Visit to a home-care service company that builds and maintains its own field equipment. They want a full-size, two-legged humanoid robot with five-fingered hands to tidy, fetch, carry light things and do evening rounds in clients' flats. First lot: 20 a year.

What they asked for:
- 1,800 mm tall, so that it works at furniture made for adults. It must walk straight through a door 700 mm clear.
- Two staff lift it into a van: 70 kg at most.
- 3 kg in each hand, out to arm's length. It takes things from shelves 500 to 1,800 mm above the floor, measured at the palm.
- 2.5 hours of work at a mean draw of 400 W. It charges within 10 hours from the chargers they already own: 48 V, 3 A, two-pin 16 mm round plug.
- A carer behind it must be able to stop it by hand. When stopped or without power, it keeps its pose and does not fold.
- Residents' fingers and hair must stay out of the joints. Surfaces are wiped daily with a damp cloth. It will be assessed to ISO 13482.
- Their technicians change the battery or any joint's drive on site with hand tools.

Money: €90,000 for parts and materials per robot, and €60,000 for all tooling together.

The maker is their own workshop, a precision machine shop with an assembly bench. It has two fitters for this job. At 20 a year, tooling for every visible piece is out of the question.

## Design

**What the flat asks of the body**

1. *Load cases.* I plan on 60 kg, plus 6 kg in the hands. Limb masses below are estimates.
   - One-leg stance, hip roll: (44 kg × 0.116 m + an 11 kg free leg × 0.232 m) × 9.81 = 75 N m.
   - Low shelf, knees at 70° and trunk 55° forward. Each hip pitch axis holds (16.2 × 0.34 + 17 × 0.23 + 2.5 × 0.55) × 9.81 / 2 = 53 N m. With the weight over the ankle, each knee holds at most 324 N × 0.43 m × sin 35° = 80 N m.
   - Arm straight out with 3 kg, shoulder: (3 × 0.65 + 0.5 × 0.62 + 1.3 × 0.41 + 3.3 × 0.12) × 9.81 = 31 N m. The elbow sees 14 N m.

**Joints that hold weight and pass a cable**

2. *One drive design in three sizes.* Sixteen joints use a frameless motor, a strain wave gear and a crossed roller bearing in a housing that the shop turns itself. Sixteen complete bought actuators would save bench time, but would add their makers' assembly and margin to a €90,000 robot. The large size gives 0.7 × 1.4 N m × 80 = 78 N m continuous and 178 peak; it takes hip pitch and roll. The medium gives 28 and 57, for shoulders, hip yaw and waist yaw. The small gives 16 and 37, for elbow and arm twist.

3. *Waist roll gets a longer gear.* One loaded arm held out sideways puts (3 × 0.87 + 1.24) × 9.81 = 38 N m on it. The medium's short gear holds 28; the full-length one holds 52 in the same diameter.

4. *Brakes on the rotors.* A 1.5 N m brake behind 80:1 holds 120 N m at the hip. A 0.6 N m brake behind 100:1 holds 60 at the shoulder. Brakes on the output side would have to be that strong themselves.

**Fitting the hips, knees and ankles**

5. *Hip roll lies under hip pitch.* Three axes meeting in one point would be simpler to control. But each large drive is 104 mm in diameter and 102 long. The two pitch drives already fill all but 17 mm of the 220 between their output faces. So the roll drive hangs 108 mm lower, which leaves 4 mm between the drive bodies.

6. *The knee is driven by a roller screw.* A large rotary drive, 102 mm long, would take nearly all of a 110 mm wide knee and leave no room for two links. Instead, a 50 mm motor in the thigh turns the nut of a 10 × 2 screw, which pulls a 60 mm lever. At 85 % efficiency, 0.66 N m × 2π × 0.85 / 2 mm = 1.76 kN. The true lever is 23 mm when straight, 60 near 50° and 57 at 70°, so the low-shelf case has 100 N m continuous against 80.

7. *Two linear actuators work each ankle.* A medium drive, 80 mm in diameter and 81 long, does not fit inside an 84 mm wide shin with 3 mm walls. Two 700 N actuators on 36 mm levers give 50 N m in pitch. The weight 60 mm ahead of the ankle needs 647 N × 0.06 = 39. Opposed, at 18.5 mm to each side, they give 26 N m in roll. The weight 40 mm off centre takes all of it (647 N × 0.04 m), so the controller must keep it nearer in any lasting stance. Both at once need about 1,240 N, within the 1,900 N peak. The wrist repeats this at small scale: 6.5 and 4 N m against about 3.6 and 3.3.

**Hands and head**

8. *Fingers are driven from the palm.* Tendons from the forearm would need re-tensioning by field technicians, and the wrist actuators already occupy that space. Four micro linear actuators and a thumb servo sit in each palm, and a fifth actuator in the thumb's base; crossed links curl the outer joints. A handle hooked on four fingers, 49 mm from the knuckle, asks 7.4 N × 0.049 = 0.36 N m of 0.55.

9. *The head* turns on a bought 42 mm hollow actuator and nods by one wrist-size linear actuator. The same hollow actuator twists the forearm.

**Frames**

10. *Leg frames and yokes are milled from 7075-T6.* The worst yoke section, at the waist, can see both hips' peak: 2 × 178 N m on 53 × 11² / 6 mm³, or 333 MPa. 6061 would yield. The inner corner, drawn sharp, needs a radius and a fatigue sum. The torso is a cage of two laser-cut 6061 walls, 96 mm apart, with the 230 × 148 mm battery between them. The pelvis is full of drives.

**A skin that moves without pinching**

11. *Hard shells, with rubber at the joints.* Most shells are 3 mm PA12, printed and painted for wiping. Injection moulds for more than fifty white shapes would consume the tooling money many times over. The visor alone is injection moulded, in tinted polycarbonate, because the cameras look through it. Fourteen chloroprene bellows close most joints; the shoulders have printed boots, and the finger joints stay open.

12. *The side of the pelvis turns with the leg.* A fixed shell would stop the thigh before 110°. The cover is therefore screwed to the hip pitch yoke and turns in under the waist.

**Power, stop and cables**

13. A 48 V, 1,200 Wh pack gives 1,200 / 400 = 3 hours. The stop button on the back, 1,405 mm up, opens the contactor, and the brakes close. Arm cables of 4 mm run through the 9 mm bores of shoulder and arm twist, leg cables of 5 mm through those of hip pitch and roll. A free loop in the upper arm feeds the elbow and the forearm twist.

**Making**
- Turned: drive housings, hubs, shafts and cable tubes. Crossed roller seats are 7.96 mm long for 8 mm rings, so the link's ring and the bearing clamp squeeze them.
- Milled from sawn blocks: yokes and limb frames, with screws reached from open sides.
- Laser-cut: torso walls, foot plates, finger links, bearing clamps.
- Printed PA12: shells, palms, phalanges, head carrier. Screw posts grow with the shell.
- Pressed rubber, twelve moulds: folds stay 2.4 mm deep or less, so that they strip off the core.
- Bought: motors, gears, bearings, brakes, actuators, battery, computer, cameras and foot force sensors.

**Assembly**
1. Build the drives on the bench; choose a shim for each rotor.
2. Fit hip pitch and waist roll drives to the pelvis frame.
3. Build each leg with its cable and bellows threaded on, then bolt it to the hip.
4. Build the torso cage round battery, neck and shoulder drives, and set it on the waist.
5. Add head and trunk shells, then the arms with their hands.
6. Test the stop circuit and zero the joints.

**Check against the brief**
- Height 1,800 mm: met.
- Door: 620 mm over the arms when standing leaves 40 mm a side for sway; to be tested walking.
- Mass: 60 kg estimated against 70; to be weighed.
- 3 kg at arm's length: met for a short lift, missed for a lasting hold. The shoulder needs 31 N m and holds 28 continuously. Its pitch and roll drives must take the waist roll's 52 N m gear, which makes them 12 mm longer and the shoulder caps deeper.
- Shelves: met at 1,800 mm for a short lift. A lasting hold there needs about 26 N m of 28, on estimated masses, so it is to be tested. To be tested at 500 mm: with the knees at 70° the hanging palm gets that low, but no further forward than the toes. Reaching in takes a deeper squat.
- 2.5 hours at 400 W: met by calculation with a new pack, which gives 3. It must be replaced before it fades below 1,000 Wh.
- Charging: 25 Ah / 3 A = 8.3 hours with all else off. Missed with the computer running: on the same rail, its 60 W leave 1.75 A, or 14 hours. It must be cut off while charging. The client must be asked for the chargers' end voltage, which has to suit the pack; the final taper is to be tested.
- Stop from behind: met for legs, waist and arms. Missed for neck and hands, whose supply branches off before the contactor. Their motors must be fed from behind it.
- Keeps its pose: met for shoulders, elbows, waist, hips and moderately bent knees with both feet down. To be tested at the ankles, whose holding brakes have no stated force. Missed in a full crouch, where the knee's brake holds 0.6 N m × 2π / 2 mm × 33 mm = 62 N m against up to 99; in mid-step, when it can topple; and at neck, forearm twist, wrists and hands, which have no specified brakes. The knee needs the hips' 1.5 N m brake (1.5 N m × 2π / 2 mm × 33 mm = 156 N m) and a wider housing for it. Ankle brakes must be ordered to hold the 1,240 N above, and the unbraked actuators with brakes or self-locking screws; locked fingers must still open by hand, to free anyone caught in them. Whether a braked forearm twist fits must be checked, as only 4 mm separate it from the elbow drive. A stop must lock the arms at once, but the legs only when a safety timer has let the foot land; that step must have power even if the battery fails, in a way still to be worked out.
- Fingers, hair, ISO 13482: missed at the open finger joints; each hand needs a close, wipeable glove, which costs some grip, so 3 kg must be tried with it on. Elsewhere to be tested.
- Wiping: met on closed painted shells; to be tested on bare printed pieces and at the grille and cooling slots.
- Changes on site: missed. Most drives are screwed in, but bonded hip rims and shoulder crowns must be parted first, and finger actuators and thumb servos are bonded in. The bonded armhole liner hangs in the battery's way out. Screws or clamps must replace all these bonds, and the liner, a closed ring that the arm traps, must be split.
- Cost and tooling: not costed. A priced parts list against €90,000 and quotes for the thirteen moulds against €60,000 are due before release. Own drive housings, three drive sizes, printed shells and pieces shared by both sides serve them.

Other weak spots: a full 120° crouch with load asks up to 324 N × 0.43 m × sin 45° = 99 N m of each knee, which gives 57 continuously and 121 peak. A lasting one is missed until the wider knee housing also takes a motor of about 1.15 N m. The knee's 300°/s asks 9,400 rpm of its nut, to be tested. Some combined hip, waist and ankle angles make shells touch, so the controller must keep out of them. Standing on one leg with full hands takes 75 of the hip roll drive's 78 N m, too close on estimated masses: the sum must be redone with weighed parts, and a stronger drive chosen if it fails. With both hips at peak, the slim 50 × 66 mm bearings at the waist would carry 356 N m of tilt. That is 2 × 356 N m / 0.058 m = 12.3 kN on the rollers, against a usual static rating of about 7 kN. Larger bearings must go in, or the controller must cap the hips' combined torque; the result is to be tested.

**Open points.** The model that follows has none of the changes called for above. Release waits for all of them.

design.py (build123d, millimetres) builds the pieces and their assembly, and ends with product, the parts list, where each made piece names the folder of its shop programs. Part 1 of 5:

FILE: design.py
"""Household humanoid, 1,800 mm: 30 body axes and two hands of six drives. It faces -y; its left is +x."""

import math
from collections import defaultdict, namedtuple
from contextlib import contextmanager
from functools import cache
from types import SimpleNamespace as Sizes

from build123d import *


# ---------------------------------------------------------------- skeleton
LEG_X = 116
HIP_PITCH_Y, HIP_PITCH_Z, HIP_ROLL_Z = -30, 965, 857  # the pitch axis lies forward, so that a raised thigh passes under the belly
KNEE_Y, KNEE_Z = 14, 560  # the axis lies behind the middle of the cap, so that calf and thigh clear each other
ANKLE_Y, ANKLE_Z = 14, 130
SPINE_Y = 36  # waist and shoulder axes
WAIST_Z = 1076
SHOULDER_X, SHOULDER_Z = 218, 1424
UPPER_ARM, FOREARM = 291, 248
ELBOW_Y, ELBOW_RANGE = -14, 125  # the axis lies in front of the middle of the arm, so that the shells clear each other
NECK_Y, NOD_Y, NOD_Z = 15, 5, 1600
ARM_BACK, ARM_OUT, ELBOW_BENT, TOE_OUT = 2, 6, 15, 3  # standing pose, degrees

# ---------------------------------------------------------------- skin
WALL = 3  # shells
RUBBER = 1.6  # bellows
SEAM, SEAM_DEPTH = 0.8, 0.7  # gaps between shells, and panel lines
POST_D, LONG_POST_D, WELL_D, POST_FLOOR, POST_HOLE = 9, 13, 5.4, 3, 3.2  # screw posts behind the shells
FAR = 400  # a cut that passes everything
# Rows: z, x from, x to, y from, y to, fullness (2 is an ellipse), egg (wider behind)
HEAD = ((1534, -66, 66, -94, 60, 2.1, 0.26), (1575, -86, 86, -113, 88, 2.1, 0.3), (1620, -98, 98, -126, 106, 2.05, 0.32), (1675, -102, 102, -134, 115, 2, 0.32),
        (1720, -97, 97, -125, 111, 2, 0.3), (1755, -82, 82, -101, 96, 2, 0.27), (1782, -58, 58, -66, 68, 2, 0.2), (1796, -28, 28, -31, 33, 2, 0.08), (1800, -4, 4, -4, 6, 2, 0))
TORSO = ((1130, -137, 137, -126, 113, 2.8, 0), (1175, -146, 146, -131, 119, 2.8, 0), (1237, -160, 160, -136, 130, 2.8, 0.03), (1298, -173, 173, -136, 148, 2.9, 0.04), (1340, -175, 175, -130, 155, 3, 0.04),
         (1402, -172, 172, -109, 157, 3.3, 0.03), (1440, -171, 171, -87, 150, 3.4, 0.02), (1478, -169, 169, -55, 134, 3.2, 0), (1496, -147, 147, -35, 122, 2.7, 0), (1512, -114, 114, -14, 108, 2.4, 0), (1523, -80, 80, 8, 92, 2.2, 0))
WAIST = ((1025, -120, 120, -111, 106, 2.7, 0), (1090, -123, 123, -118, 104, 2.9, 0), (1150, -133, 133, -124, 108, 3.1, 0), (1235, -144, 144, -128, 118, 2.8, 0))
PELVIS = ((848, -160, 160, -58, 60, 2.8, 0), (870, -165, 165, -82, 97, 2.8, -0.06), (905, -168, 168, -102, 123, 2.9, -0.14), (945, -170, 170, -115, 135, 3, -0.17), (985, -169, 169, -121, 133, 3, -0.17),
          (1020, -164, 164, -122, 123, 2.9, -0.12), (1082, -156, 156, -118, 100, 2.8, -0.04))
SHOULDER = ((-82, -62, 53, -44, 44, 2.6, 0), (-55, -68, 56, -57, 57, 2.6, 0), (-22, -74, 56, -65, 65, 2.6, 0), (5, -74, 54, -64, 64, 2.6, 0), (28, -70, 47, -57, 57, 2.6, 0), (44, -64, 33, -45, 45, 2.5, 0),
            (54, -54, 12, -26, 26, 2.3, 0), (57, -36, -14, -6, 6, 2.2, 0))
ARM = ((-296, -46, 46, -38, 46, 2.7, 0), (-251, -50, 50, -42, 50, 2.7, 0), (-206, -54, 54, -48, 53, 2.5, 0), (-156, -55, 55, -53, 54, 2.5, 0), (-98, -52, 52, -54, 53, 2.5, 0), (-81, -50, 50, -51, 51, 2.6, 0),
       (-64, -45, 45, -44, 44, 2.4, 0))
LOWER_ARM = ((-262, -34, 34, -33, 33, 2.2, 0), (-235, -36, 36, -34, 34, 2.2, 0), (-180, -42, 42, -37, 39, 2.4, 0), (-118, -49, 49, -40, 44, 2.5, 0), (-60, -51, 51, -41, 45, 2.8, 0), (-15, -49, 49, -41, 45, 2.8, 0))
THIGH = ((565, -62, 53, -71, 44, 2.5, 0.08), (620, -71, 57, -78, 50, 2.6, 0.06), (681, -80, 63, -86, 61, 2.6, 0), (743, -88, 68, -89, 71, 2.5, 0.03), (805, -92, 72, -90, 76, 2.45, 0.04),
         (866, -94, 72, -87, 79, 2.5, 0), (925, -92, 68, -78, 74, 2.55, -0.04), (960, -88, 59, -67, 66, 2.5, -0.04))
SHIN = ((112, -42, 42, -29, 72, 2.8, 0), (157, -42, 42, -29, 70, 2.8, 0), (200, -42, 42, -29, 66, 2.8, 0), (250, -44, 44, -31, 67, 2.7, 0), (311, -51, 51, -38, 73, 2.6, 0), (373, -59, 59, -48, 79, 2.4, 0),
        (420, -62, 62, -55, 79, 2.4, 0), (466, -59, 59, -61, 71, 2.4, 0.03), (496, -56, 56, -64, 61, 2.4, 0.06), (527, -56, 56, -68, 52, 2.4, 0.08), (560, -55, 55, -70, 48, 2.4, 0.08))
SHOE = ((8, -60, 60, -217, 90, 3, -0.14), (32, -59, 59, -214, 89, 3, -0.14), (52, -56, 56, -188, 87, 2.9, -0.12), (72, -50, 50, -132, 84, 2.9, -0.05), (100, -46, 46, -88, 77, 2.9, 0), (138, -38, 38, -48, 68, 2.9, 0))
HAND = ((-136, -17, 15, -44, 41, 4.5, 0), (-110, -18, 19, -44, 41, 4.5, 0), (-80, -20, 24, -40, 39, 4, 0), (-55, -27, 28, -35, 35, 3.2, 0), (-38, -29, 29, -32, 32, 2.6, 0), (-29, -28, 28, -29, 29, 2.2, 0))
# Edges of the shells as seen from the front: x, z
CHEST_ARCH = ((0, 1217), (45, 1216), (80, 1208), (104, 1184), (126, 1144))
BELLY_EDGE = ((0, 1051), (50, 1053), (88, 1062), (107, 1078), (112, 1096))
BELLY_NOTCH = ((113, 1120), (123, 1134), (140, 1138))
BELT_EDGE = ((0, 1022), (50, 1025), (100, 1038), (135, 1056), (175, 1084))
GROIN_EDGE = ((22, 848), (58, 903), (98, 953), (135, 979), (178, 987))
SEAT_EDGE = ((15, 850), (38, 890), (66, 914), (105, 944), (140, 975), (178, 990))  # the same edge behind
THIGH_EDGE = ((-100, 809), (-46, 868), (-3, 909), (46, 942), (80, 957))
KNEE_ARCH = ((-100, 584), (-62, 589), (-46, 598), (-28, 610), (-3, 615), (22, 612), (38, 604), (52, 597), (80, 592))
SHIN_EDGE = ((0, 518), (22, 519), (38, 524), (54, 533))
CALF_PLATE_EDGE = ((54, 296), (42, 328), (37, 370), (37, 420), (39, 470), (40, 520))
COLLAR_EDGE = ((0, 1436), (35, 1438), (67, 1450), (90, 1478), (103, 1512), (106, 1535))
# Edges as seen from the side: y, z
FLANK_HEM = ((-122, 1206), (-78, 1170, 60), (12, 1170, 50), (50, 1146, 50), (200, 1146))
BELT_ARCH = ((-135, 1028), (-104, 1051), (-72, 1062), (-40, 1064), (-10, 1056), (25, 1049), (70, 1047), (150, 1046))
LEG_ARCH = ((-96, 950), (-82, 982), (-50, 1002), (-5, 1010), (45, 1002), (80, 980), (96, 950))
CALF_PLATE_TOP = ((-80, 462), (-52, 469, 14), (-30, 508, 14), (13, 511))
CALF_SEAM = ((12, 525), (19, 460), (23, 400), (26, 280), (26, 160))
ANKLE_SEAM = ((-50, 206), (-11, 201, 18), (8, 174, 10), (42, 174, 10), (57, 192, 14), (90, 196))
INSTEP_EDGE = ((-141, 90), (-124, 63, 5), (-106, 63, 10), (-20, 116))
GRILLE = Sizes(z=1305, columns=9, rows=6, across=15, down=8.6, d=2.8)
NECKLINE = (-85, 85, -79, 96, 2.6, -0.05)  # in plan, as a row
ARMHOLE = Sizes(y=31, z=1396, along=83, high=82)
EAR = Sizes(y=-26, z=1644, long=80, wide=36)
# Caps as seen from the side, round the middle of the limb at the height of the joint
KNEE_CAP = ((-3, 41), (-24, 39), (-38, 25), (-45, -2), (-39, -27), (-26, -41), (-3, -43), (20, -40), (35, -26), (42, -2), (36, 24), (20, 38))
ELBOW_CAP = ((0, 28), (-22, 25), (-37, 12), (-39, -9), (-27, -28), (0, -39), (21, -44), (32, -41), (39, -25), (40, -3), (34, 17), (20, 26))
CAP_WALL, PLATE_STEP = 2, 2.5  # wall of the caps; how far the calf and instep plates stand proud
KNEE_END_R, KNEE_PEG, KNEE_ENCODER_TOP, MAGNET_D, MAGNET_T = 24, (12, 19), 52.7, 4, 2  # what holds the caps
HATCH_X = 70  # half the width of the back panel
HIP_COVER_X, HIP_COVER_R = 59, 112  # outside this x and inside this radius of the pitch axis, the pelvis shell turns with the leg; no fixed shell lets the thigh rise
HIP_BALL_R = 95  # the thigh ends as a ball about the roll and yaw axes, and moves under its rim
GUARD_Z, GUARD_T = 1049, 1.6  # the belly plate turns over the hip guard, and the pelvis frame under it
HIP_COVER_POSTS = ((-12, 13), (12, 13))  # on the hip pitch yoke
CHEST_POSTS = ((102, 1456), (120, 1293))
HATCH_POSTS = ((40, 1175), (40, 1452))
BELLY_POST = (74, 1221)
PELVIS_FRONT_POSTS, PELVIS_BACK_POSTS = ((0, 998), (0, 1008)), ((0, 1000), (44, 1029))
CROTCH_SCREW = (0, -9, 856)
ARM_POSTS = (-112, -166)
FOREARM_POSTS = (-12, 12)
THIGH_POSTS = ((0, 775), (6.5, 646))
SHIN_POSTS = ((-16, 478), (2, 240))
CUFF_POST = (16, 168)
SHOE_POSTS = ((30, -112), (31, 42))
HELMET_POSTS = ((22, 1752), (40, 1660))
SKULL_POSTS = (1716, 1668)

# ---------------------------------------------------------------- fasteners: ISO 4762, ISO 273 clearance, coarse pitch
PITCH = {2: 0.4, 2.5: 0.45, 3: 0.5, 4: 0.7, 5: 0.8, 6: 1, 8: 1.25}
CLEAR = {2: 2.4, 2.5: 2.9, 3: 3.4, 4: 4.5, 5: 5.5, 6: 6.6, 8: 9}
HEAD_D = {2: 3.8, 2.5: 4.5, 3: 5.5, 4: 7, 5: 8.5, 6: 10, 8: 13}
KEY = {2: 1.5, 2.5: 2, 3: 2.5, 4: 3, 5: 4, 6: 5, 8: 6}
LEAD_IN = 0.4
TIGHT, SHRUNK, PLAY, KNURL = 0.02, 0.05, 0.04, 0.08  # on the diameter: reamed and turned press fits, sliding fits, the rise of a knurl

# ---------------------------------------------------------------- rotary drives: the output face is z = 0, the drive lies below
RING, RING_GAP = 6.5, 0.5  # a link's mounting ring, and its gap to the next link
NOSE = RING + RING_GAP
ROLLER_W = 8  # slim crossed roller bearings, 8 x 8 in section
PINCH = 0.04  # their seats are this much shorter than the rings, so that link and clamp squeeze them
BOSS_PROUD = 0.5  # a flexspline's boss keeps its diaphragm off the clamp
CLAMP_T, PARTITION_T = 2, 3
SPIGOT_D, SPIGOT_H, CABLE_BORE = 20, 2, 9
JOURNAL, BALL_OD, BALL_W = 17, 26, 5  # bearing 6803
SHIM_D, SHIM_T = 20, 0.5  # behind the rotor; its thickness is chosen for each drive, to leave 0.02 to 0.07 of end play
MOTOR_TRACK, SCREEN_D, OUTPUT_TRACK = 26, 24, 16  # the bores of the encoder rings' magnet tracks, and the steel lip between the two
TUBE_D, SHAFT_BORE = 12, 13
WINDING, BRAKE_W, BRAKE_PCD = 4, 8, 35
BOARD_D, BOARD_T, BOARD_PCD, BOARD_BORE = 52, 1.6, 45, 11.5
BOARD_LEADS = ((9.5, -14.5), (17, -4.75), (11.5, 12.5), (16, 7.75), (13, -10))  # holes for the supply and the motor's leads
SHIELD_T, BOARD_GAP, PAD_T, COVER_H = 6, 3, 0.5, 8
DOWEL_D = 3  # ISO 2338


def drive_size(name, **given):
    """A drive's catalogue sizes, and the depths of its parts under the output face."""
    s = Sizes(name=name, given=given, **given)
    s.roller_od = s.roller_bore + 2 * ROLLER_W
    s.ring_bore, s.ring_r = s.roller_bore + 9, s.mount_pcd / 2 + s.mount_m + 1
    s.z_clamp = -NOSE - ROLLER_W
    s.z_cup = s.z_clamp - CLAMP_T
    s.z_spline = s.z_cup - s.cup
    s.z_partition = s.z_spline - s.spline_w
    s.z_stack = s.z_partition - PARTITION_T - s.spline_m - 0.5 - WINDING
    s.z_brake = s.z_stack - s.stack - 1.5
    s.z_shield = s.z_brake - BRAKE_W
    s.rear_pcd = s.motor_d + 5
    return s


LARGE = drive_size("Large", od=104, screws=8, mount_pcd=95, mount_m=4, out_pcd=58, out_m=5, out_floor=5, roller_bore=70, gear=25, ratio=80, cup=22, spline_w=10, spline_pcd=75, spline_m=4,
                   boss_d=40, boss_t=5.5, boss_bore=20, boss_pcd=30, boss_m=5, motor_d=85, stack=13, gap_d=63, rotor_bore=51, brake_d=56, brake=1.5, motor=1.4, rated=82, peak=178)
MEDIUM = drive_size("Medium", od=80, screws=6, mount_pcd=73, mount_m=4, out_pcd=40, out_m=4, out_floor=3, roller_bore=50, gear=20, ratio=100, cup=9, spline_w=6, spline_pcd=62, spline_m=3,
                    boss_d=33, boss_t=3, boss_bore=16, boss_pcd=25, boss_m=4, motor_d=70, stack=10, gap_d=51, rotor_bore=40, brake_d=42, brake=0.6, motor=0.75, rated=28, peak=57)
WAIST_ROLL = drive_size("Waist", **MEDIUM.given | dict(cup=19.5, spline_w=7.5, boss_t=5, rated=52, peak=80))  # the medium drive with a full-length gear; its driver limits the peak
SMALL = drive_size("Small", od=70, screws=6, mount_pcd=63, mount_m=3, out_pcd=32, out_m=3, out_floor=3, roller_bore=40, gear=17, ratio=100, cup=9, spline_w=5, spline_pcd=54, spline_m=3,
                   boss_d=29, boss_t=3, boss_bore=14, boss_pcd=21, boss_m=4, motor_d=60, stack=10, gap_d=43, rotor_bore=33, brake_d=42, brake=0.6, motor=0.5, rated=16, peak=37)
MINI = Sizes(od=42, long=54, screws=4, mount_pcd=36, mount_m=3, ring_bore=28, ring_r=22, out_d=27, out_pcd=21, bore=7, rated=5, peak=11)

# ---------------------------------------------------------------- frames
SHOULDER_FACE, SHOULDER_PLATE = 158, 17
SHOULDER_YOKE = Sizes(face=35.5, cheek=8, boss=28.5, drop=78, foot=8)
WAIST_YOKE = Sizes(first=MEDIUM, second=MEDIUM, face=35.5, cheek=12, drop=54, foot=11)
HIP_YOKE = Sizes(first=LARGE, second=MEDIUM, face=46, cheek=11, drop=65, foot=11)
HIP_PLATE, HAUNCH, COLLAR = 12, 12, 16
HOOD_LONG, HOOD_HEM = 40, 8  # over the hip roll drive, and how far above its axis it ends
HIP_FACE = LEG_X - HIP_PLATE / 2
BRIDGE_Z, BRIDGE_T = 59, 10  # over the hip axis
CAGE_DEPTH, CAGE_T, DECK_Z = 96, 5, 1468  # torso frame
BASE_Z = WAIST_Z + WAIST_YOKE.drop
ELBOW_FACE, ELBOW_CHEEK, TWIST_DROP = 37, 6, 93
ARM_WEB = ELBOW_FACE + ELBOW_CHEEK
THIGH_TOP = HIP_ROLL_Z - HIP_YOKE.drop
THIGH_WEB, THIGH_WAIST, KNEE_EAR = (47, 54), (38, 45), (27, 38)  # inner and outer faces
SHANK_HALF = 14
KNEE_LEVER, KNEE_LEVER_ANGLE = 60, 50
KNEE_PIN = (KNEE_Y - KNEE_LEVER * math.cos(math.radians(KNEE_LEVER_ANGLE)), KNEE_Z + KNEE_LEVER * math.sin(math.radians(KNEE_LEVER_ANGLE)))
TRUNNION = (-46, KNEE_Z + 116)
KNEE = Sizes(name="Knee", od=60, motor_d=50, stack=22, gap_d=35, rotor_bore=26, motor=0.66, brake_d=42, rear_pcd=55, z_stack=-23, z_brake=-49.5, z_shield=-57.5, z_trunnion=-50, flat=36.9, collar=76, screw_d=10, screw_long=156)
BUSHES = {4: (5.5, 3, 9.5, 0.75), 6: (8, 4, 12, 1), 8: (10, 7.5, 15, 1), 10: (12, 7, 18, 1)}  # bore: seat, length, flange, its thickness
ANKLE = Sizes(name="Ankle", tongue=8, eye=13, block=16, offset=23, ear=8, pin=10, tight=TIGHT, pins=(32, 45), lever=(36, -6), boss=8, lug=11, ball=14, ball_w=15, rim=21, bolt=6, bolt_long=25,
              anchor=(16, 310), neck=20, case_d=34, case_long=135, rod_d=10, rod_long=215, base=-86, base_t=8, base_x=27, base_pcd=46, base_m=5)
WRIST = Sizes(name="Wrist", tongue=2.5, eye=5.5, block=7, offset=11, ear=5, pin=4, tight=TIGHT / 2, pins=(14, 22), lever=(18, 0), boss=4, lug=5.5, ball=8, ball_w=10, rim=11, bolt=3, bolt_long=14,
              anchor=(6, 136), neck=10, case_d=19, case_long=92, rod_d=5, rod_long=100, base=-26, base_t=5, base_x=18, base_pcd=31.5, base_m=3)
SQUARE = (30, 150, 210, 330)  # four screws that leave room for a web between them
NOD_ROD_Y, NOD_ROD_Z = 66, (1505, 1650)
SOLE_T = 14
TREAD_T, FOOT_PLATE_T, SENSOR_D = 5, 6, 66
BATTERY = Sizes(wide=230, high=148, z=1298, screw_x=96, screw_z=60)
COMPUTER = Sizes(side=110, deep=44, z=1290, screw=47)
POWER_BOARD = Sizes(wide=110, high=110, z=1290, stand=6, pitch=17)
STOP_Z = 1405

# ---------------------------------------------------------------- hand: the wrist's first axis is the origin, +x is the back of the hand
KNUCKLE_X, KNUCKLE_Z, FINGER_PITCH, INDEX_Y = -3, -124, 19, -30
FINGER_W, KNUCKLE_R, BONE_W = 15, 8.5, 11
LONG_FINGER, MEDIUM_FINGER, SHORT_FINGER = Sizes(name="Long finger", first=49, second=32), Sizes(name="Medium finger", first=44, second=28), Sizes(name="Short finger", first=36, second=23)
THUMB = Sizes(name="Thumb", first=36, second=None, end=11)
FINGERS = {"index": MEDIUM_FINGER, "middle": LONG_FINGER, "ring": MEDIUM_FINGER, "little": SHORT_FINGER}
FINGER_CURL, MIDDLE_CURL, TIP_CURL, TIP_LONG = 16, 20, 14, 17
JOINT_R, FORK_LONG, COVER_GAP = 7, 9.5, 4  # a finger's two outer joints, and how near the covers come to their pins
PUSH = (5.5, 2.4)  # drive pin from the knuckle
LINK_ROOT, END_LINK_ROOT, LINK_TIP = (-3.8, 3.2), (-4, 0), (4.4, 2)  # the crossed links' pins from their joints
MICRO = Sizes(side=12, long=32, nose=13)  # finger actuator
THUMB_AXIS, THUMB_KNUCKLE, THUMB_WAY, THUMB_FACES = (-19, -19, -61), (-44, -49, -86), (-0.45, -0.36, -0.82), 50
HAND_BACK_T, HAND_SCREW_Z = 2, -127
THUMB_HUB, THUMB_BALL = 12, 28  # on the servo's shaft; the ball of the thumb


# ================================================================ sketches and features
X, Y, Z = Vector(1, 0, 0), Vector(0, 1, 0), Vector(0, 0, 1)
CUT, KEEP = Mode.SUBTRACT, Mode.INTERSECT
Bore = namedtuple("Bore", "kind at along d depth")  # kind: drill, flat, bore, ream, tap, tap through


def outline(*corners):
    """A polygon of corners (u, v) or (u, v, radius)."""
    points, runs = [Vector(c[0], c[1]) for c in corners], []
    for k, (c, p) in enumerate(zip(corners, points)):
        if len(c) < 3:
            runs.append((p,))
            continue
        a, b = (points[k - 1] - p).normalized(), (points[(k + 1) % len(points)] - p).normalized()
        half = math.acos(a.dot(b)) / 2
        runs.append((p + a * (c[2] / math.tan(half)), p + (a + b).normalized() * (c[2] / math.sin(half) - c[2]), p + b * (c[2] / math.tan(half))))
    return closed(runs, lambda run: Edge.make_three_point_arc(*run))


def closed(runs, curve):
    edges = []
    for run, following in zip(runs, runs[1:] + runs[:1]):
        if len(run) > 1:
            edges.append(curve(run))
        if (run[-1] - following[0]).length > 1e-6:
            edges.append(Edge.make_line(run[-1], following[0]))
    return Face(Wire(edges))


def flowing(*parts):
    """An outline of corners (u, v) and of smooth curves through lists of points."""
    return closed([[Vector(*p) for p in part] if isinstance(part[0], (tuple, list)) else [Vector(*part)] for part in parts], Edge.make_spline)


def hull(*circles):
    """The outline that a string takes round circles (u, v, radius), given anticlockwise; a negative radius is a hollow."""
    def normal(a, b):
        return math.atan2(b[1] - a[1], b[0] - a[0]) - math.acos((a[2] - b[2]) / math.dist(a[:2], b[:2]))
    runs = []
    for k, c in enumerate(circles):
        start = normal(circles[k - 1], c)
        sweep = (normal(c, circles[(k + 1) % len(circles)]) - start) % math.copysign(math.tau, c[2])
        runs.append([Vector(c[0] + c[2] * math.cos(start + sweep * t), c[1] + c[2] * math.sin(start + sweep * t)) for t in ((0, 0.5, 1) if c[2] else (0,))])
    return closed(runs, lambda run: Edge.make_three_point_arc(*run))


def box(u0, u1, v0, v1, *radius):
    return outline((u0, v0, *radius), (u1, v0, *radius), (u1, v1, *radius), (u0, v1, *radius))


def disc(u, v, d):
    return Face(Wire.make_circle(d / 2, Plane((u, v, 0))))


def oval(u, v, a, b):
    return Face(Wire(Edge.make_ellipse(a, b, Plane((u, v, 0)))))


def both(half):
    """A symmetric run of points, from its half at u >= 0."""
    return [(-p[0], *p[1:]) for p in half[::-1] if p[0]] + list(half)


def shifted(points, by):
    """A curve's points moved to its left."""
    ways = [Vector(*points[min(k + 1, len(points) - 1)]) - Vector(*points[max(k - 1, 0)]) for k in range(len(points))]
    return [(p[0] - by * w.Y / w.length, p[1] + by * w.X / w.length) for p, w in zip(points, ways)]


def line(*points):
    """A panel line along a smooth curve."""
    return flowing(shifted(points, SEAM / 2), shifted(points, -SEAM / 2)[::-1])


def facing(face, way):
    return face if face.normal_at().dot(way) > 0 else -face


def side(x, face):
    """A sketch of (y, z) at x, which extrudes toward +x."""
    return facing(Plane.YZ.offset(x) * face, X)


def front(y, face):
    """A sketch of (x, z) at y, which extrudes toward +y."""
    return facing(Plane.XZ.offset(-y) * face, Y)


def top(z, face):
    """A sketch of (x, y) at z, which extrudes toward +z."""
    return facing(Plane.XY.offset(z) * face, Z)


def rod(at, along, d, long):
    return Solid.make_cylinder(d / 2, long, Plane(at, z_dir=along))


def circle(pcd, count, z=0, start=90):
    """Places on a bolt circle; count may list the angles."""
    angles = [start + 360 * k / count for k in range(count)] if isinstance(count, int) else count
    return [Vector(pcd / 2 * math.cos(math.radians(a)), pcd / 2 * math.sin(math.radians(a)), z) for a in angles]


def frame(at, z_dir, x_dir=None):
    return Plane(at, x_dir=x_dir or (Y if abs(Vector(z_dir).normalized().X) > 0.9 else X), z_dir=z_dir).location


def point(place, at=(0, 0, 0)):
    return (place * Location(Vector(at))).position


def heading(place, way):
    return point(place, way) - place.position


def bores(kind, places, along, d, depth):
    return [Bore(kind, Vector(p), Vector(along), d, depth) for p in places]


def tapped(places, along, m, engaged):
    """Blind threads that run 1.5 pitches past the screw's tip."""
    return bores("tap", places, along, m, round(engaged + 1.5 * PITCH[m] + 0.1, 1))


def counterbored(places, along, m, thick, floor):
    return bores("flat", places, along, HEAD_D[m] + 0.5, thick - floor) + bores("drill", places, along, CLEAR[m], thick)


def moved(place, holes):
    return [h._replace(at=point(place, h.at), along=heading(place, h.along)) for h in holes]


def drilled(blank, holes, profile=None):
    """The blank with its holes. Blank, holes and turned profile stay with the piece for its programs."""
    with BuildPart() as piece:
        add(blank)
        for kinds in (("flat", "bore", "tap"), ("drill", "ream", "tap through")):
            if cutters := [rod(h.at - h.along * 0.2, h.along, h.d, h.depth + 0.2) for h in holes if h.kind in kinds]:
                add(cutters, mode=CUT)
        if cores := [rod(h.at, h.along, h.d - PITCH[h.d], h.depth + 2 * PITCH[h.d]) for h in holes if h.kind == "tap"]:
            add(cores, mode=CUT)
    part = piece.part
    part.blank, part.holes, part.profile = blank, list(holes), profile
    return part


def turned(*corners, holes=()):
    """A piece revolved about z from corners (diameter, z) or (diameter, z, chamfer)."""
    points, profile = [Vector(c[0] / 2, c[1]) for c in corners], []
    for k, (c, p) in enumerate(zip(corners, points)):
        ends = [p + (q - p).normalized() * c[2] for q in (points[k - 1], points[(k + 1) % len(points)])] if len(c) > 2 else [p]
        profile += [(round(e.X, 4), round(e.Y, 4)) for e in ends]
    with BuildPart() as piece:
        revolve(front(0, outline(*profile)), Axis.Z)
    return drilled(piece.part, holes, profile)


def sleeve(bore, d, z0, z1, holes=()):
    return turned((bore, z0), (d, z0), (d, z1), (bore, z1), holes=holes)


def twin(piece):
    """The same piece for the other side."""
    with BuildPart() as other:
        add(piece.mirror(Plane.YZ))
    return other.part


# ================================================================ sculpted bodies
AROUND = 32


def section(z, x0, x1, y0, y1, full=2, egg=0):
    """Points round a level section."""
    points = []
    for k in range(AROUND):
        c, s = math.cos(math.tau * (k + 3.5) / AROUND), math.sin(math.tau * (k + 3.5) / AROUND)
        r = (abs(c) ** full + abs(s) ** full) ** (-1 / full)
        points.append(Vector((x0 + x1) / 2 + (x1 - x0) / 2 * r * c * (1 + egg * r * s) / (1 + egg * egg / 2), (y0 + y1) / 2 + (y1 - y0) / 2 * r * s, z))
    return points


def hoop(points):
    return Edge.make_spline(points, periodic=True, parameters=list(range(len(points) + 1)))


def even(rows):
    """Rows at even steps, on curves that pass through the given ones and never overshoot them."""
    steps = [math.hypot(b[0] - a[0], max(abs(v - u) for u, v in zip(a[1:5], b[1:5]))) for a, b in zip(rows, rows[1:])]
    rates = [[(v - u) / h for u, v in zip(a, b)] for a, b, h in zip(rows, rows[1:], steps)]
    slopes = [rates[0], *([2 * p * q / (p + q) if p * q > 0 else 0 for p, q in zip(a, b)] for a, b in zip(rates, rates[1:])), rates[-1]]
    out, count = [], 2 * len(rows) + 2
    for i in range(count):
        s, k = i * sum(steps) / (count - 1), 0
        while k < len(steps) - 1 and s > steps[k]:
            s, k = s - steps[k], k + 1
        t, h = s / steps[k], steps[k]
        out.append([(1 + 2 * t) * (1 - t) ** 2 * a + t * (1 - t) ** 2 * h * p + t * t * (3 - 2 * t) * b + t * t * (t - 1) * h * q for a, b, p, q in zip(rows[k], rows[k + 1], slopes[k], slopes[k + 1])])
    return out


@cache
def body(rows, inset=0):
    """The smooth solid through the rows, or the one that lies so far under its surface."""
    grid, wires = [section(*r) for r in even(rows)], []
    for j, ring in enumerate(grid):
        below, above = grid[max(j - 1, 0)], grid[min(j + 1, len(grid) - 1)]
        points = [p - (ring[(k + 1) % AROUND] - ring[k - 1]).cross(above[k] - below[k]).normalized() * inset for k, p in enumerate(ring)]
        if j in (0, len(grid) - 1):
            level = sum(p.Z for p in points) / AROUND
            points = [Vector(p.X, p.Y, level) for p in points]
        wires.append(Wire(hoop(points)))
    return Solid.make_loft(wires)


def reach(solid, at, way):
    """How far the surface lies from a point inside."""
    at, way = Vector(at), Vector(way).normalized()
    return min((d for p, _ in solid.find_intersection_points(Axis(at, way)) if (d := (p - at).dot(way)) > 0), default=FAR)


def posts(rows, feet, way, well=WELL_D, hole=POST_HOLE):
    """Posts from the frame out to a shell, each with a well for its screw; long ones are stouter."""
    wells = []
    for foot in map(Vector, feet):
        long = reach(body(rows), foot, way) + 12
        add(rod(foot, way, well + (LONG_POST_D if long > 50 else POST_D) - WELL_D, long) & body(rows, WALL / 2))
        wells.append(rod(foot, way, hole, POST_FLOOR) + rod(foot + way * POST_FLOOR, way, well, long))
    add(wells, mode=CUT)


def blind_posts(rows, feet, way):
    """Posts that take a thread-forming screw from the frame's side."""
    for foot in map(Vector, feet):
        add(rod(foot, way, POST_D, reach(body(rows), foot, way) + 20) & body(rows, WALL / 2))
        add(rod(foot, way, 2.3, 10), mode=CUT)


def engrave(rows, *lines):
    """Panel lines, each a sketch and how far it is drawn out."""
    for sketch, long in lines:
        add(Solid.extrude(sketch, sketch.normal_at() * long) - body(rows, SEAM_DEPTH), mode=CUT)


def dimples(rows, starts, way, d=3.6):
    """The small round marks of flush fasteners."""
    add([rod(Vector(p) + way * (reach(body(rows), p, way) - 1.2), way, d, 8) for p in starts], mode=CUT)


def within(ring, *rooms, edge=None):
    """A ring of points drawn in until it lies in the rooms; edge gives its height from x."""
    middle, points = sum(ring, Vector()) / AROUND, []
    for p in ring:
        way, q = Vector(p.X - middle.X, p.Y - middle.Y), p
        for _ in range(4 if edge else 1):
            start = Vector(middle.X, middle.Y, edge(q.X) if edge else p.Z)
            q = start + way.normalized() * min([way.length, *(reach(room, start, way) for room in rooms)])
        points.append(q)
    return points


def leaning(ring, slope):
    return [p + Z * (slope * p.Y) for p in ring]


def height(edge, x):
    """The height of a run of points at x."""
    a, b = next(((a, b) for a, b in zip(edge, edge[1:]) if x < b[0]), edge[-2:])
    return a[1] + (b[1] - a[1]) * (x - a[0]) / (b[0] - a[0])


def ruled(rings, ends=False):
    """The solid inside straight bands from ring to ring: round a closed run of rings, or with flat ends."""
    hoops = [hoop(r) for r in rings]
    faces = [Face.make_surface_from_curves(a, b) for a, b in zip(hoops, hoops[1:] + ([] if ends else hoops[:1]))]
    return Solid(Shell(faces + [Face(Wire(h)) for h in (hoops[0], hoops[-1]) if ends])).fix()


def inward(ring, by):
    middle = sum(ring, Vector()) / AROUND
    return [p - Vector(p.X - middle.X, p.Y - middle.Y).normalized() * by for p in ring]


def bellows(rings, folds, depth=2, window=None, brim=(), lift=RUBBER):
    """A rubber sleeve through rings, lowest first, with so many folds between each two; the rings of a flat brim have their wall on top, or below if the lift is negative."""
    outer = [rings[0]]
    for a, b, count in zip(rings, rings[1:], folds):
        outer += [inward([p + (q - p) * (k / (2 * count)) for p, q in zip(a, b)], depth * (k % 2)) for k in range(1, 2 * count)] + [b]
    inner = [[p + Z * (lift * (ring in brim)) for p in inward(ring, RUBBER)] for ring in outer]
    with BuildPart() as boot:
        add(ruled(outer + inner[::-1]))
        if window:
            add(window, mode=CUT)
    part = boot.part
    part.outer, part.inner, part.window = outer, inner, window
    return part


def moulded_panel(rows, region):
    """The part of a skin that lies in a region. Its faces stay with the piece for the mould."""
    with BuildPart() as panel:
        add(body(rows))
        add(region, mode=KEEP)
        add(body(rows, WALL), mode=CUT)
    part = panel.part
    part.skin, part.room, part.region = body(rows), body(rows, WALL), region
    return part


# ================================================================ head
CHIN, CHIN_TRIM = ((0, 1545), (20, 1548), (35, 1559), (48, 1570), (75, 1580)), 6
VISOR_EDGE = ((-64, 1668), (-61, 1686), (-51, 1705), (-33, 1727), (-17, 1750), (-12, 1768), (-20, 1781), (-40, 1786), (-75, 1788))  # from the side
HELMET_SEAM = ((50, 1590), (60, 1650), (60, 1715), (38, 1754), (-6, 1770))
CHEEK_EDGE = ((14, 1570), (16, 1640), (14, 1696), (-8, 1722), (-45, 1728), (-120, 1728))
JAW = ((-140, 1541), (-98, 1543), (-76, 1560), (-52, 1557), (48, 1596), (58, 1628), (125, 1654))


def visor_side_view(gap=0):
    return side(-150, flowing((-190, 1500), (VISOR_EDGE[0][0] + gap, 1500), shifted(VISOR_EDGE, -gap), (-190, 1794)))


def above_chin(drop=0):
    """With draft from front to back."""
    return Solid.extrude(front(-190, Pos(0, -drop - 2) * flowing(both(CHIN), (150, 1590), (150, 1830), (-150, 1830), (-150, 1590))), Vector(0, 200, 4))


def above_jaw():
    return side(-150, outline(*JAW, (125, 1820), (-140, 1820)))


def ear_outline(gap=0):
    reach_z = (EAR.long - EAR.wide) / 2
    return hull((EAR.y, EAR.z - reach_z, EAR.wide / 2 + gap), (EAR.y, EAR.z + reach_z, EAR.wide / 2 + gap))


def make_visor():
    return moulded_panel(HEAD, Solid.extrude(visor_side_view(), X * 300) & above_chin())


def make_chin_trim():
    with BuildPart() as trim:
        add(body(HEAD, -0.8))
        extrude(visor_side_view(), 300, mode=KEEP)
        add(above_chin(CHIN_TRIM), mode=KEEP)
        add(above_chin(0.1), mode=CUT)
        add(body(HEAD, WALL + 1), mode=CUT)
    return trim.part


@cache
def make_left_helmet_side():
    with BuildPart() as cheek:
        add(body(HEAD, -2))
        extrude(side(30, flowing((-120, 1550), (14, 1550), CHEEK_EDGE)), 100, mode=KEEP)
    with BuildPart() as shell:
        add(body(HEAD))
        extrude(side(35, flowing((-150, 1530), (50, 1530), HELMET_SEAM, (-150, 1770))), 100, mode=KEEP)
        add(cheek.part)
        extrude(above_jaw(), 300, mode=KEEP)
        extrude(visor_side_view(0.1), 300, mode=CUT)
        add(body(HEAD, WALL), mode=CUT)
        extrude(side(60, ear_outline(0.1)), 60, mode=CUT)
        posts(HEAD, [(30, y, z) for y, z in HELMET_POSTS], X, 4.8, 2.5)
    return shell.part


def make_right_helmet_side():
    return twin(make_left_helmet_side())


def make_helmet_back():
    with BuildPart() as shell:
        add(body(HEAD))
        extrude(side(-150, flowing((150, 1590), shifted(HELMET_SEAM, -SEAM), (-30, 1772), (-90, 1772), (-90, 1815), (150, 1815))), 300, mode=KEEP)
        extrude(above_jaw(), 300, mode=KEEP)
        extrude(visor_side_view(0.1), 300, mode=CUT)
        add(body(HEAD, WALL), mode=CUT)
        posts(HEAD, [(0, 84, z) for z in SKULL_POSTS], Y, 4.8, 2.5)
        for way in (X, -X):
            dimples(HEAD, [(0, 69, 1700), (0, 74, 1664)], way, 5)
    return shell.part


@cache
def make_left_ear_pod():
    with BuildPart() as pod:
        add(body(HEAD, -0.5))
        extrude(side(60, ear_outline()), 60, mode=KEEP)
        add(body(HEAD, 6), mode=CUT)
        for z in (EAR.z - 20, EAR.z + 20):  # two ringed microphone ports
            add(rod((60, EAR.y, z), X, 25, 60) - rod((60, EAR.y, z), X, 19, 60) - body(HEAD, 1.5), mode=CUT)
            extrude(side(60, disc(EAR.y, z, 6.2)), 60, mode=CUT)
    return pod.part


def make_right_ear_pod():
    return twin(make_left_ear_pod())


NECK_TOP, NECK_LEAN, NECK_CUFF = (1584, -68, 68, -62, 88), 0.32, 7


def make_neck_bellows():
    collar = [p + Z * reach(body(TORSO), p, Z) for p in section(1400, *NECKLINE)]
    rings = [leaning(section(z, *size), NECK_LEAN) for z, *size in ((1520, -70, 70, -58, 84), (1538, -73, 73, -64, 89), (1556, -68, 68, -56, 82), (1574, -70, 70, -64, 89), (NECK_TOP[0] - NECK_CUFF, *NECK_TOP[1:]), NECK_TOP)]
    cuff = [[p + Z * up for p in collar] for up in (-14, -1)]
    return bellows(cuff + rings, (0, 4, 2, 2, 2, 0, 0), 1.5, brim=cuff, lift=-1)


# ================================================================ trunk
FLANK_SEAM = ((-124, 1180), (-112, 1215), (-82, 1300), (-46, 1366))


def chest_side_view(gap):
    return side(-200, flowing((-200, 1180), shifted(FLANK_SEAM, -gap), (SPINE_Y + gap, 1400), (SPINE_Y + gap, 1540), (-200, 1540)))


def neck_hole():
    return facing(Face(Wire(hoop(section(1400, *NECKLINE)))), Z)


def collar_outline(gap=0):
    return front(-200, flowing(shifted(both(COLLAR_EDGE), -gap)))


def armhole(x, more=0):
    return side(x, oval(ARMHOLE.y, ARMHOLE.z, ARMHOLE.along + more, ARMHOLE.high + more))


@cache
def torso_shell():
    with BuildPart(mode=Mode.PRIVATE) as shell:
        add(body(TORSO))
        hem = CHEST_ARCH[-1][1]
        extrude(side(-200, outline((-200, 1206), *FLANK_HEM, (200, 1600), (-200, 1600))), FAR, mode=KEEP)
        extrude(front(-200, flowing(both(CHEST_ARCH), (130, hem - 10), (-130, hem - 10))), 200, mode=CUT)
        extrude(neck_hole(), 150, mode=CUT)
        add(body(TORSO, WALL), mode=CUT)
        for x in (-200, 130):
            extrude(armhole(x), 70, mode=CUT)
    return shell.part


def make_chest_plate():
    g, face = GRILLE, SPINE_Y - CAGE_DEPTH / 2 - CAGE_T
    with BuildPart() as plate:
        add(torso_shell())
        extrude(chest_side_view(0), FAR, mode=KEEP)
        extrude(collar_outline(0.1), 300, mode=CUT)
        posts(TORSO, [(x, face, z) for x, z in both(CHEST_POSTS)], -Y)
        add((rod((0, -122, g.z), -Y, 52, 20) - rod((0, -122, g.z), -Y, 46, 20)) & body(TORSO, WALL / 2))  # speaker seat
        with BuildSketch(Plane.XZ.offset(126)):
            with Locations((0, g.z)), GridLocations(g.across, g.down, g.columns, g.rows):
                Circle(g.d / 2)
        extrude(amount=20, mode=CUT)
        dimples(TORSO, [(x, 0, z) for x, z in both(((0, 1224), (84, 1291)))], -Y, 3)
    return plate.part


def make_collar_trim():
    """A flat-bottomed U whose ends rise above the shoulders."""
    rows = tuple((z + max(z - 1440, 0) / 20, *rest) for z, *rest in TORSO[4:])
    with BuildPart() as trim:
        add(body(rows, -1.2))
        extrude(collar_outline(), 200 + SPINE_Y, mode=KEEP)
        extrude(neck_hole(), 150, mode=CUT)
        add(body(TORSO, WALL), mode=CUT)
    return trim.part


@cache
def make_left_flank_shell():
    with BuildPart() as shell:
        add(torso_shell())
        extrude(top(1100, box(HATCH_X + SEAM, 200, -200, 200)), 500, mode=KEEP)
        extrude(chest_side_view(SEAM), FAR, mode=CUT)
        posts(TORSO, [(x, SPINE_Y + CAGE_DEPTH / 2 + CAGE_T, z) for x, z in CHEST_POSTS], Y)
    return shell.part


def make_right_flank_shell():
    return twin(make_left_flank_shell())


STOP_Y, SOCKET_X, SOCKET_Y = 130, 50, 144  # floors of the wells for the stop button, and for the main switch and charging socket


def make_back_panel():
    with BuildPart() as panel:
        add(torso_shell())
        extrude(top(1100, box(-HATCH_X, HATCH_X, SPINE_Y, 200)), 500, mode=KEEP)
        posts(TORSO, [(x, SPINE_Y + CAGE_DEPTH / 2 + CAGE_T, z) for x, z in both(HATCH_POSTS)], Y)
        for x, y, d in both(((0, STOP_Y, 56), (SOCKET_X, SOCKET_Y, 28))):
            add(rod((x, y - WALL, STOP_Z), Y, d + 2 * WALL, 40) & body(TORSO, WALL / 2))
            extrude(front(y, disc(x, STOP_Z, d)), 40, mode=CUT)
            extrude(front(y - WALL, disc(x, STOP_Z, 16.2)), WALL, mode=CUT)  # IEC 60947-5-1, 16 mm
        with BuildSketch(Plane.XZ.offset(-110)):  # cooling slots
            with Locations((0, 1290)), GridLocations(0, 12, 1, 7):
                SlotOverall(90, 4)
        extrude(amount=-60, mode=CUT)
    return panel.part


@cache
def make_left_armhole_liner():
    with BuildPart() as liner:
        add(body(TORSO, WALL + 0.1))
        extrude(armhole(135, 3), 60, mode=KEEP)
        for ring in (-6, -14, -22):  # folds round the shoulder
            add(Solid.extrude(armhole(135, ring), X * 60) - Solid.extrude(armhole(135, ring - 3), X * 60) - body(TORSO, WALL + 1), mode=CUT)
        add(body(TORSO, WALL + 2.3), mode=CUT)
        extrude(side(130, disc(SPINE_Y, SHOULDER_Z, 104)), 60, mode=CUT)
        for y, z in both(((44, -38), (44, 38))):  # feet on the shoulder plate
            add(rod((SHOULDER_FACE - RING_GAP, SPINE_Y + y, SHOULDER_Z + z), X, 8, 30) & body(TORSO, WALL + 1.5))
    return liner.part


def make_right_armhole_liner():
    return twin(make_left_armhole_liner())


def make_belly_plate():
    edge = both((*BELLY_EDGE, *BELLY_NOTCH, (140, 1185), (95, 1230)))
    with BuildPart() as plate:
        add(body(WAIST))
        extrude(front(-200, flowing(*edge[:5], edge[5:-5], *edge[-5:])), 160, mode=KEEP)
        extrude(side(-150, flowing(((-70, 1060), (-58, 1125), (-55, 1165), (-62, 1234)), (0, 1234), (0, 1060))), 300, mode=CUT)
        engrave(WAIST, *[(front(-200, line((s * 64, 1035), (s * 70, 1130), (s * 86, 1232))), 160) for s in (1, -1)])
        add(body(WAIST, WALL), mode=CUT)
        dimples(WAIST, [(x, 0, z) for x, z in both(((0, 1064), (58, 1068), (100, 1090)))], -Y)
        for x, z in both((BELLY_POST,)):  # for the carrier's screws
            extrude(front(-200, hull((x, z, 4), (x, z + 20, 4))), 160, mode=CUT)
    return plate.part


def make_belly_carrier():
    face = SPINE_Y - CAGE_DEPTH / 2 - CAGE_T
    with BuildPart() as carrier:
        extrude(front(-200, box(-88, 88, 1162, 1229, 4)), 160)
        add(body(WAIST, 2 * WALL), mode=CUT)
        for x, z in both((BELLY_POST,)):
            extrude(front(face, disc(x, z, POST_D + 2)), -120)
            extrude(front(face, box(x - 1.5, x + 1.5, 1172, z)), -120)
            extrude(front(face, disc(x, z, POST_HOLE)), -POST_FLOOR, mode=CUT)
            extrude(front(face - POST_FLOOR, disc(x, z, WELL_D)), -120, mode=CUT)
        extrude(front(face, box(-BELLY_POST[0], BELLY_POST[0], 1172, 1174.5)), -120)
        add(body(WAIST, WALL), mode=KEEP)
    return carrier.part


def make_waist_bellows():
    """Its hem is taped into the back shell, arches over the two hip covers and the raised thighs, and is tucked in behind the front shell."""
    def hem(p):
        if p.Y < 0 and abs(p.X) < 45:
            return Vector(p.X, abs(p.X) / 8 - 119, 1017)
        y = max(p.Y, abs(p.X) / 4 - 118)
        return Vector(p.X, y, max(HIP_PITCH_Z + math.sqrt(max((HIP_COVER_R + 2.5) ** 2 - (y - HIP_PITCH_Y) ** 2, 0)), 1038))
    plan = (-130, 130, -120, 130, 3.4, 0.08)
    cuff = [hem(p) for p in within(section(1038, *plan), body(PELVIS, WALL))]
    cuff = [hem(q) if p.Y < -60 and p.Z > 1040 else p for p, q in zip(cuff, within([Vector(p.X, p.Y, max(p.Z, 1040)) for p in cuff], body(WAIST, WALL + 0.5)))]
    band = [q if p.Y > 0 and p.Z == 1038 else p + Z * 3 for p, q in zip(cuff, within(section(1046, *plan), body(PELVIS, WALL)))]
    tuck = within([Vector(p.X, p.Y, max(p.Z + (3 if p.Y < -70 else 11), 1048)) for p in band], body(WAIST, WALL + 0.5))
    waist = [within(section(z, -w, w, -125, 104, 3), body(WAIST, WALL + gap)) for z, w, gap in ((1114, 122, 0.5), (1134, 126, 0.5), (1158, 124, 0.2), (1180, 124, WALL + 0.5))]
    windows = [Solid.extrude(top(1160, box(-92, 92, -140, -60)), Z * 30), Solid.extrude(top(1164, box(-96, 96, 60, 140)), Z * 30)]  # for the belly's carrier and the torso wall
    return bellows([cuff, band, tuck, *waist], (0, 0, 4, 2, 3, 2), window=Compound(windows))


@cache
def pelvis_shell():
    """The skin between the belt line and the two leg openings."""
    with BuildPart(mode=Mode.PRIVATE) as shell:
        add(body(PELVIS))
        extrude(side(-200, flowing((-135, 800), BELT_ARCH, (150, 800))), FAR, mode=KEEP)
        extrude(front(-200, flowing(both(BELT_EDGE), (0, 1200))), 200, mode=CUT)
        for way in (1, -1):
            for y, edge in ((-200, GROIN_EDGE), (0, SEAT_EDGE)):
                extrude(front(y, flowing((way * (edge[0][0] - 3), 842), [(way * x, z) for x, z in edge], (way * 200, 842))), 200, mode=CUT)
            extrude(side(way * 100, flowing(LEG_ARCH)), way * 100, mode=CUT)
        add(body(PELVIS, WALL) & Solid.extrude(top(PELVIS[0][0] + WALL + 1, box(-200, 200, -200, 200)), Z * FAR), mode=CUT)
        for way in (1, -1):  # the thighs swing in beside the crotch
            extrude(top(840, box(way * 10, way * 70, -56, 50, 10)), 30, mode=CUT)
    return shell.part


def pelvis_feet(way):
    return [way * LARGE.ring_r + Vector(x, HIP_PITCH_Y, z) for x, z in both(PELVIS_BACK_POSTS if way == Y else PELVIS_FRONT_POSTS)]


def hip_drum(x, gap=0):
    return side(x, disc(HIP_PITCH_Y, HIP_PITCH_Z, 2 * (HIP_COVER_R + gap)))


def make_pelvis_front_shell():
    with BuildPart() as shell:
        add(pelvis_shell())
        extrude(top(800, box(-HIP_COVER_X, HIP_COVER_X, -190, -SEAM)), FAR, mode=KEEP)
        posts(PELVIS, pelvis_feet(-Y), -Y)
        posts(PELVIS, [CROTCH_SCREW], -Z, 6.2)
        dimples(PELVIS, [(x, 0, 868) for x in (-22, 0, 22)], -Y, 2.5)
    return shell.part


def make_pelvis_back_shell():
    _, y, z = CROTCH_SCREW
    with BuildPart() as shell:
        add(pelvis_shell())
        extrude(top(800, box(-190, 190, 0, 190)), FAR, mode=KEEP)
        for way in (1, -1):
            extrude(hip_drum(way * 90, SEAM), way * 100, mode=CUT)
        posts(PELVIS, pelvis_feet(Y), Y)
        extrude(side(-5, outline((y - 5, z), (0, z), (0, z - 5), (45, z - 5), (5, z + 12), (y - 5, z + 12))), 10)  # lug for the front shell
        add(rod(CROTCH_SCREW, Z, 2.3, 12), mode=CUT)
    return shell.part


def hip_cover_feet():
    return [Vector(LEG_X + HIP_PLATE / 2, HIP_PITCH_Y + y, HIP_PITCH_Z + z) for y, z in HIP_COVER_POSTS]

@cache
def make_left_hip_cover():
    """The side of the pelvis shell. It is screwed to the hip pitch yoke, and turns in under the waist as the thigh rises."""
    shelf, inner = GUARD_Z - GUARD_T - CAP_WALL, 129
    with BuildPart() as bracket:  # a shelf for the guard, and two arms down to the yoke
        extrude(top(shelf, box(inner, 180, HIP_PITCH_Y - 18, HIP_PITCH_Y + 18)), CAP_WALL)
        for foot in hip_cover_feet():
            extrude(front(foot.Y - 2, outline((inner, foot.Z), (inner + 8, foot.Z), (inner + 17, 1026), (180, 1026), (180, shelf), (inner, shelf))), 4)
            add(rod(foot, X, POST_D, inner + 9 - foot.X))
            add(rod(foot, X, POST_HOLE, POST_FLOOR) + rod(foot + X * POST_FLOOR, X, WELL_D, 30), mode=CUT)
        add(body(PELVIS, WALL / 2), mode=KEEP)
    with BuildPart() as cover:
        add(pelvis_shell())
        extrude(hip_drum(HIP_COVER_X + SEAM), 130, mode=KEEP)
        add(bracket.part)
    return cover.part


@cache
def make_left_hip_guard():
    """A black lid that closes the top of the hip cover under the waist bellows, and keeps fingers out."""
    ridge = ((-128, 1012), (-104, 1031), (-80, 1040), (-60, GUARD_Z), (-5, GUARD_Z), (44, 1040))
    with BuildPart() as guard:
        extrude(side(HIP_COVER_X + SEAM, outline(*ridge, *[(y + GUARD_T / 2, z - GUARD_T) for y, z in ridge[::-1]])), 110)
        add(body(PELVIS, WALL), mode=KEEP)
        extrude(top(1000, disc(0, SPINE_Y, 250)), 60, mode=CUT)
    return guard.part


def make_right_hip_guard():
    return twin(make_left_hip_guard())


def make_right_hip_cover():
    return twin(make_left_hip_cover())


LEG = Pos(LEG_X, 0, 0) * Rot(0, 0, TOE_OUT)


STAY_W = 44


@cache
def make_left_hip_stay():
    """A strip, ribbed like the bellows behind it, that hangs the thigh's rim from the hip cover."""
    ribs = [(168.5 - 0.62 * k - 1.6 * (k % 2), 954 + 4.6 * k) for k in range(13)]
    with BuildPart() as stay:
        extrude(front(-STAY_W / 2, outline((168, 940), (185, 940), (185, 946), (172, 946), *ribs, (175, 1012), (175, 1024), (156, 1024), (156.5, 1010), (163.5, 956))), STAY_W)
        add(Solid.extrude(top(930, box(150, 200, -40, 40)), Z * 20) - LEG * body(THIGH, WALL), mode=CUT)
        add(Solid.extrude(top(1004, box(150, 200, -40, 40)), Z * 30) - body(PELVIS, WALL), mode=CUT)
    return stay.part


def make_right_hip_stay():
    return twin(make_left_hip_stay())


@cache
def make_left_hip_bellows():
    thigh, pelvis = LEG * body(THIGH, WALL), body(PELVIS, WALL)
    low = [within(section(0, 10, 200, -110, 100), thigh, edge=lambda x: min(height(THIGH_EDGE, x - LEG_X), 908 + (x - LEG_X) / 8) - under) for under in (14, 5)]
    low.append(inward(within(section(0, 10, 166, -110, 100, 2.5), thigh, edge=lambda x: height(THIGH_EDGE, x - LEG_X) + 1), 1))
    high = [within(section(0, 27, 154, -104, 108, 2.8), pelvis, edge=lambda x: height((*GROIN_EDGE[:-1], (154, 1008)), x) + over) for over in (0, 10)]
    return bellows(low + high, (0, 0, 6, 0), 2.4)


def make_right_hip_bellows():
    return twin(make_left_hip_bellows())


# ================================================================ arms
CAP_HEM = ((-46, -64), (-36, -69), (-18, -62), (8, -55), (30, -60), (46, -71), (70, -78))  # from the front
CAP_INNER_EDGE = ((-8, 52), (-25, 46), (-35, 33), (-39, 14), (-41, -6))
CAP_SIDE_HEM = ((0, -63), (22, -66), (42, -78))  # from the side
NOTCH_EDGE = ((0, 24), (16, 21.5), (27, 15), (34, 11.5), (39, 16))  # from the side: the cap is open above this edge, so that it rolls past the pitch yoke
NOTCH_HALF = NOTCH_EDGE[-1][0]
CROWN_R, CROWN_EDGE_R = 51, 43.8  # the fixed crown that fills the notch
CAP_POSTS = ((13, -34), (-13, -34))
BOOT = Sizes(start=-48, ribs=4, pitch=2.8, low=-38, high=47, low_r=8, high_r=24)


def barrel(more=0):
    """The crown's face, turned about the roll axis."""
    def arc(run):
        return Edge.make_three_point_arc(*run)
    half = NOTCH_HALF + 1
    profile = closed([[Vector(0, -half)], [Vector(-CROWN_EDGE_R - more, -half), Vector(-CROWN_R - more, 0), Vector(-CROWN_EDGE_R - more, half)], [Vector(0, half)]], arc)
    return Solid.revolve(profile, 360, Axis.Y)


def sector(half, start, end):
    """Between two angles about the roll axis; 0 points outward and 90 up."""
    return Solid.extrude(front(-half, outline((0, 0), *[(p.X, p.Y) for p in circle(300, (start, (start + end) / 2, end))])), Y * (2 * half))


def shoulder_cap_feet():
    return [Vector(x, -SHOULDER_YOKE.face - SHOULDER_YOKE.cheek, z) for x, z in CAP_POSTS]


@cache
def make_left_shoulder_cap():
    """It is screwed to the roll yoke, and slides over the crown as the arm lifts."""
    with BuildPart() as cap:
        add(body(SHOULDER))
        extrude(front(-100, flowing(CAP_HEM, (70, 80), CAP_INNER_EDGE)), 200, mode=KEEP)
        extrude(side(0, flowing(both(CAP_SIDE_HEM), (0, -120))), 80, mode=CUT)
        extrude(side(0, flowing(both(NOTCH_EDGE), (NOTCH_HALF, 80), (-NOTCH_HALF, 80))), 80, mode=CUT)
        add(sector(NOTCH_HALF, 80, 190), mode=CUT)
        engrave(SHOULDER, (front(-100, line((-48, 22), (-20, 14), (0, -14), (7, -60))), 200))
        add(body(SHOULDER, CAP_WALL), mode=CUT)
        posts(SHOULDER, shoulder_cap_feet(), -Y)
    return cap.part


def make_right_shoulder_cap():
    return twin(make_left_shoulder_cap())


def make_shoulder_crown():
    with BuildPart() as crown:
        add(barrel())
        add(barrel(-CAP_WALL), mode=CUT)
        for y in (-20, 17):  # saddles, bonded to the roll drive
            add(Solid.extrude(front(y, disc(0, 0, 120) - disc(0, 0, MEDIUM.od)), Y * 3) & barrel(-1))
        add(sector(NOTCH_HALF - SEAM, 16, 127), mode=KEEP)
        add(sector(NOTCH_HALF, 0, 68) - sector(SHOULDER_YOKE.face - 0.6, -5, 75), mode=CUT)  # the roll yoke passes
    return crown.part


@cache
def make_left_shoulder_boot():
    """A ribbed sleeve round the pitch yoke, between the armhole and the cap."""
    b, half, hub = BOOT, NOTCH_HALF - SEAM, hub_radius(MEDIUM) + 0.1

    def ring(x, inset):
        return side(x, outline(*both(((half - inset, b.low + inset, b.low_r - inset), (half - inset, b.high - inset, b.high_r - inset)))))
    with BuildPart() as boot:
        extrude(ring(b.start, 1.2), b.ribs * b.pitch)
        for k in range(b.ribs):
            extrude(ring(b.start + k * b.pitch, 0), 0.6 * b.pitch)
        extrude(ring(b.start + 2, 2.6), 20, mode=CUT)
        extrude(side(b.start, outline((-28, -hub), (hub, -hub, hub), (hub, hub, hub), (-28, hub))), 2, mode=CUT)
        extrude(side(b.start, box(-27, -SHOULDER_YOKE.face, -hub - 5.5, hub + 5.5)), 20, mode=CUT)  # for the yoke's ring
        extrude(side(b.start, box(25, 35, -4, 4)), 2, mode=CUT)  # for the arm's cable
        extrude(side(b.start + 2, box(27, 40, -4, 4)), 20, mode=CUT)
        extrude(front(-50, disc(0, 0, MEDIUM.od + 1.2)), 100, mode=CUT)  # the roll drive goes in here
        add(barrel(4.5) & sector(NOTCH_HALF, 90, 148), mode=CUT)  # the cap's edge ends here with the arm raised
    return boot.part


def make_right_shoulder_boot():
    return twin(make_left_shoulder_boot())


@cache
def make_arm_bellows():
    rings = [section(-76, -38, 38, -41, 41), section(-58, -37, 43, -49, 49, 2.4)] + [within(section(z, -36, 70, -70, 70, 2.6), body(SHOULDER, CAP_WALL)) for z in (-54, -49)]
    return bellows(rings, (4, 0, 0), 1.4, brim=rings[1:3])


def cap_ring(edge, z, inset=0):
    """A cap's outline at z, drawn in toward its middle."""
    points = [Vector(u, v, z) for u, v in edge]
    middle = sum(points, Vector()) / len(points)
    return [p - (p - middle).normalized() * inset for p in points]


def elbow_cap_edge(degrees=0):
    """Round the elbow's axis, on a link that is turned so far from the forearm."""
    return [turn((y - ELBOW_Y, z), degrees) for y, z in ELBOW_CAP]


def elbow_hole(z, degrees, gap):
    return side(-100, Pos(ELBOW_Y, z) * Face(Wire(hoop(cap_ring(elbow_cap_edge(degrees), 0, -gap)))))


ARM_TOP, ARM_HEM = ((0, -70), (30, -73), (60, -86)), ((-70, -256), (70, -256))
ARM_LINE = ((0, -229), (18, -227), (30, -219), (36, -206))  # the panel line over the elbow, from the front
ARM_SIDE_LINE = ((-36, -207), (-27, -220), (-16, -226), (20, -226), (34, -220), (44, -207), (60, -203))
FOREARM_HEM = ((-70, -34), (-22, -34, 20), (12, -45, 60), (70, -54))


@cache
def make_upper_arm_shell_a():
    with BuildPart() as shell:
        add(body(ARM))
        extrude(side(SEAM / 2, outline(*ARM_HEM, (70, 0), (-70, 0))), 100, mode=KEEP)
        extrude(front(-100, flowing(both(ARM_TOP), (60, 0), (-60, 0))), 200, mode=CUT)
        engrave(ARM, (front(-100, line(*both(ARM_LINE))), 90), (side(5, line(*ARM_SIDE_LINE)), 70))
        add(body(ARM, WALL), mode=CUT)
        posts(ARM, [(ARM_WEB, 0, z) for z in ARM_POSTS], X)
        dimples(ARM, [(17, 0, -219)], -Y, 3)
    return shell.part


def make_upper_arm_shell_b():
    return twin(make_upper_arm_shell_a())


CUFF_Z, CUFF_BAND = -237, 13  # the hem clears the hand at full bend


@cache
def make_forearm_shell_a():
    """Its front dips to the plane that halves the shut elbow; the upper arm's hem passes inside it."""
    crook = 100 * math.tan(math.radians(ELBOW_RANGE / 2))
    with BuildPart() as shell:
        add(body(LOWER_ARM))
        extrude(side(SEAM / 2, outline(*FOREARM_HEM, (70, CUFF_Z), (-70, CUFF_Z))), 100, mode=KEEP)
        extrude(side(0, outline((ELBOW_Y + 4, 0), (ELBOW_Y - 96, -crook), (ELBOW_Y - 96, 0))), 100, mode=CUT)
        for degrees in (0, ELBOW_BENT):  # the inner cap turns with the upper arm
            extrude(elbow_hole(0, degrees, 1.8), 200, mode=CUT)
        engrave(LOWER_ARM, (side(5, line((50, -84), (32, -100), (24, -120), (21, -180), (19, CUFF_Z + CUFF_BAND + 2))), 70), (side(0, box(-60, 60, CUFF_Z + CUFF_BAND, CUFF_Z + CUFF_BAND + SEAM)), 70))
        add(body(LOWER_ARM, WALL), mode=CUT)
        posts(LOWER_ARM, [(ARM_WEB, y, RING / 2 + RING_GAP - TWIST_DROP) for y in FOREARM_POSTS], X)
    return shell.part


def make_forearm_shell_b():
    return twin(make_forearm_shell_a())


PALM_NECK = 52
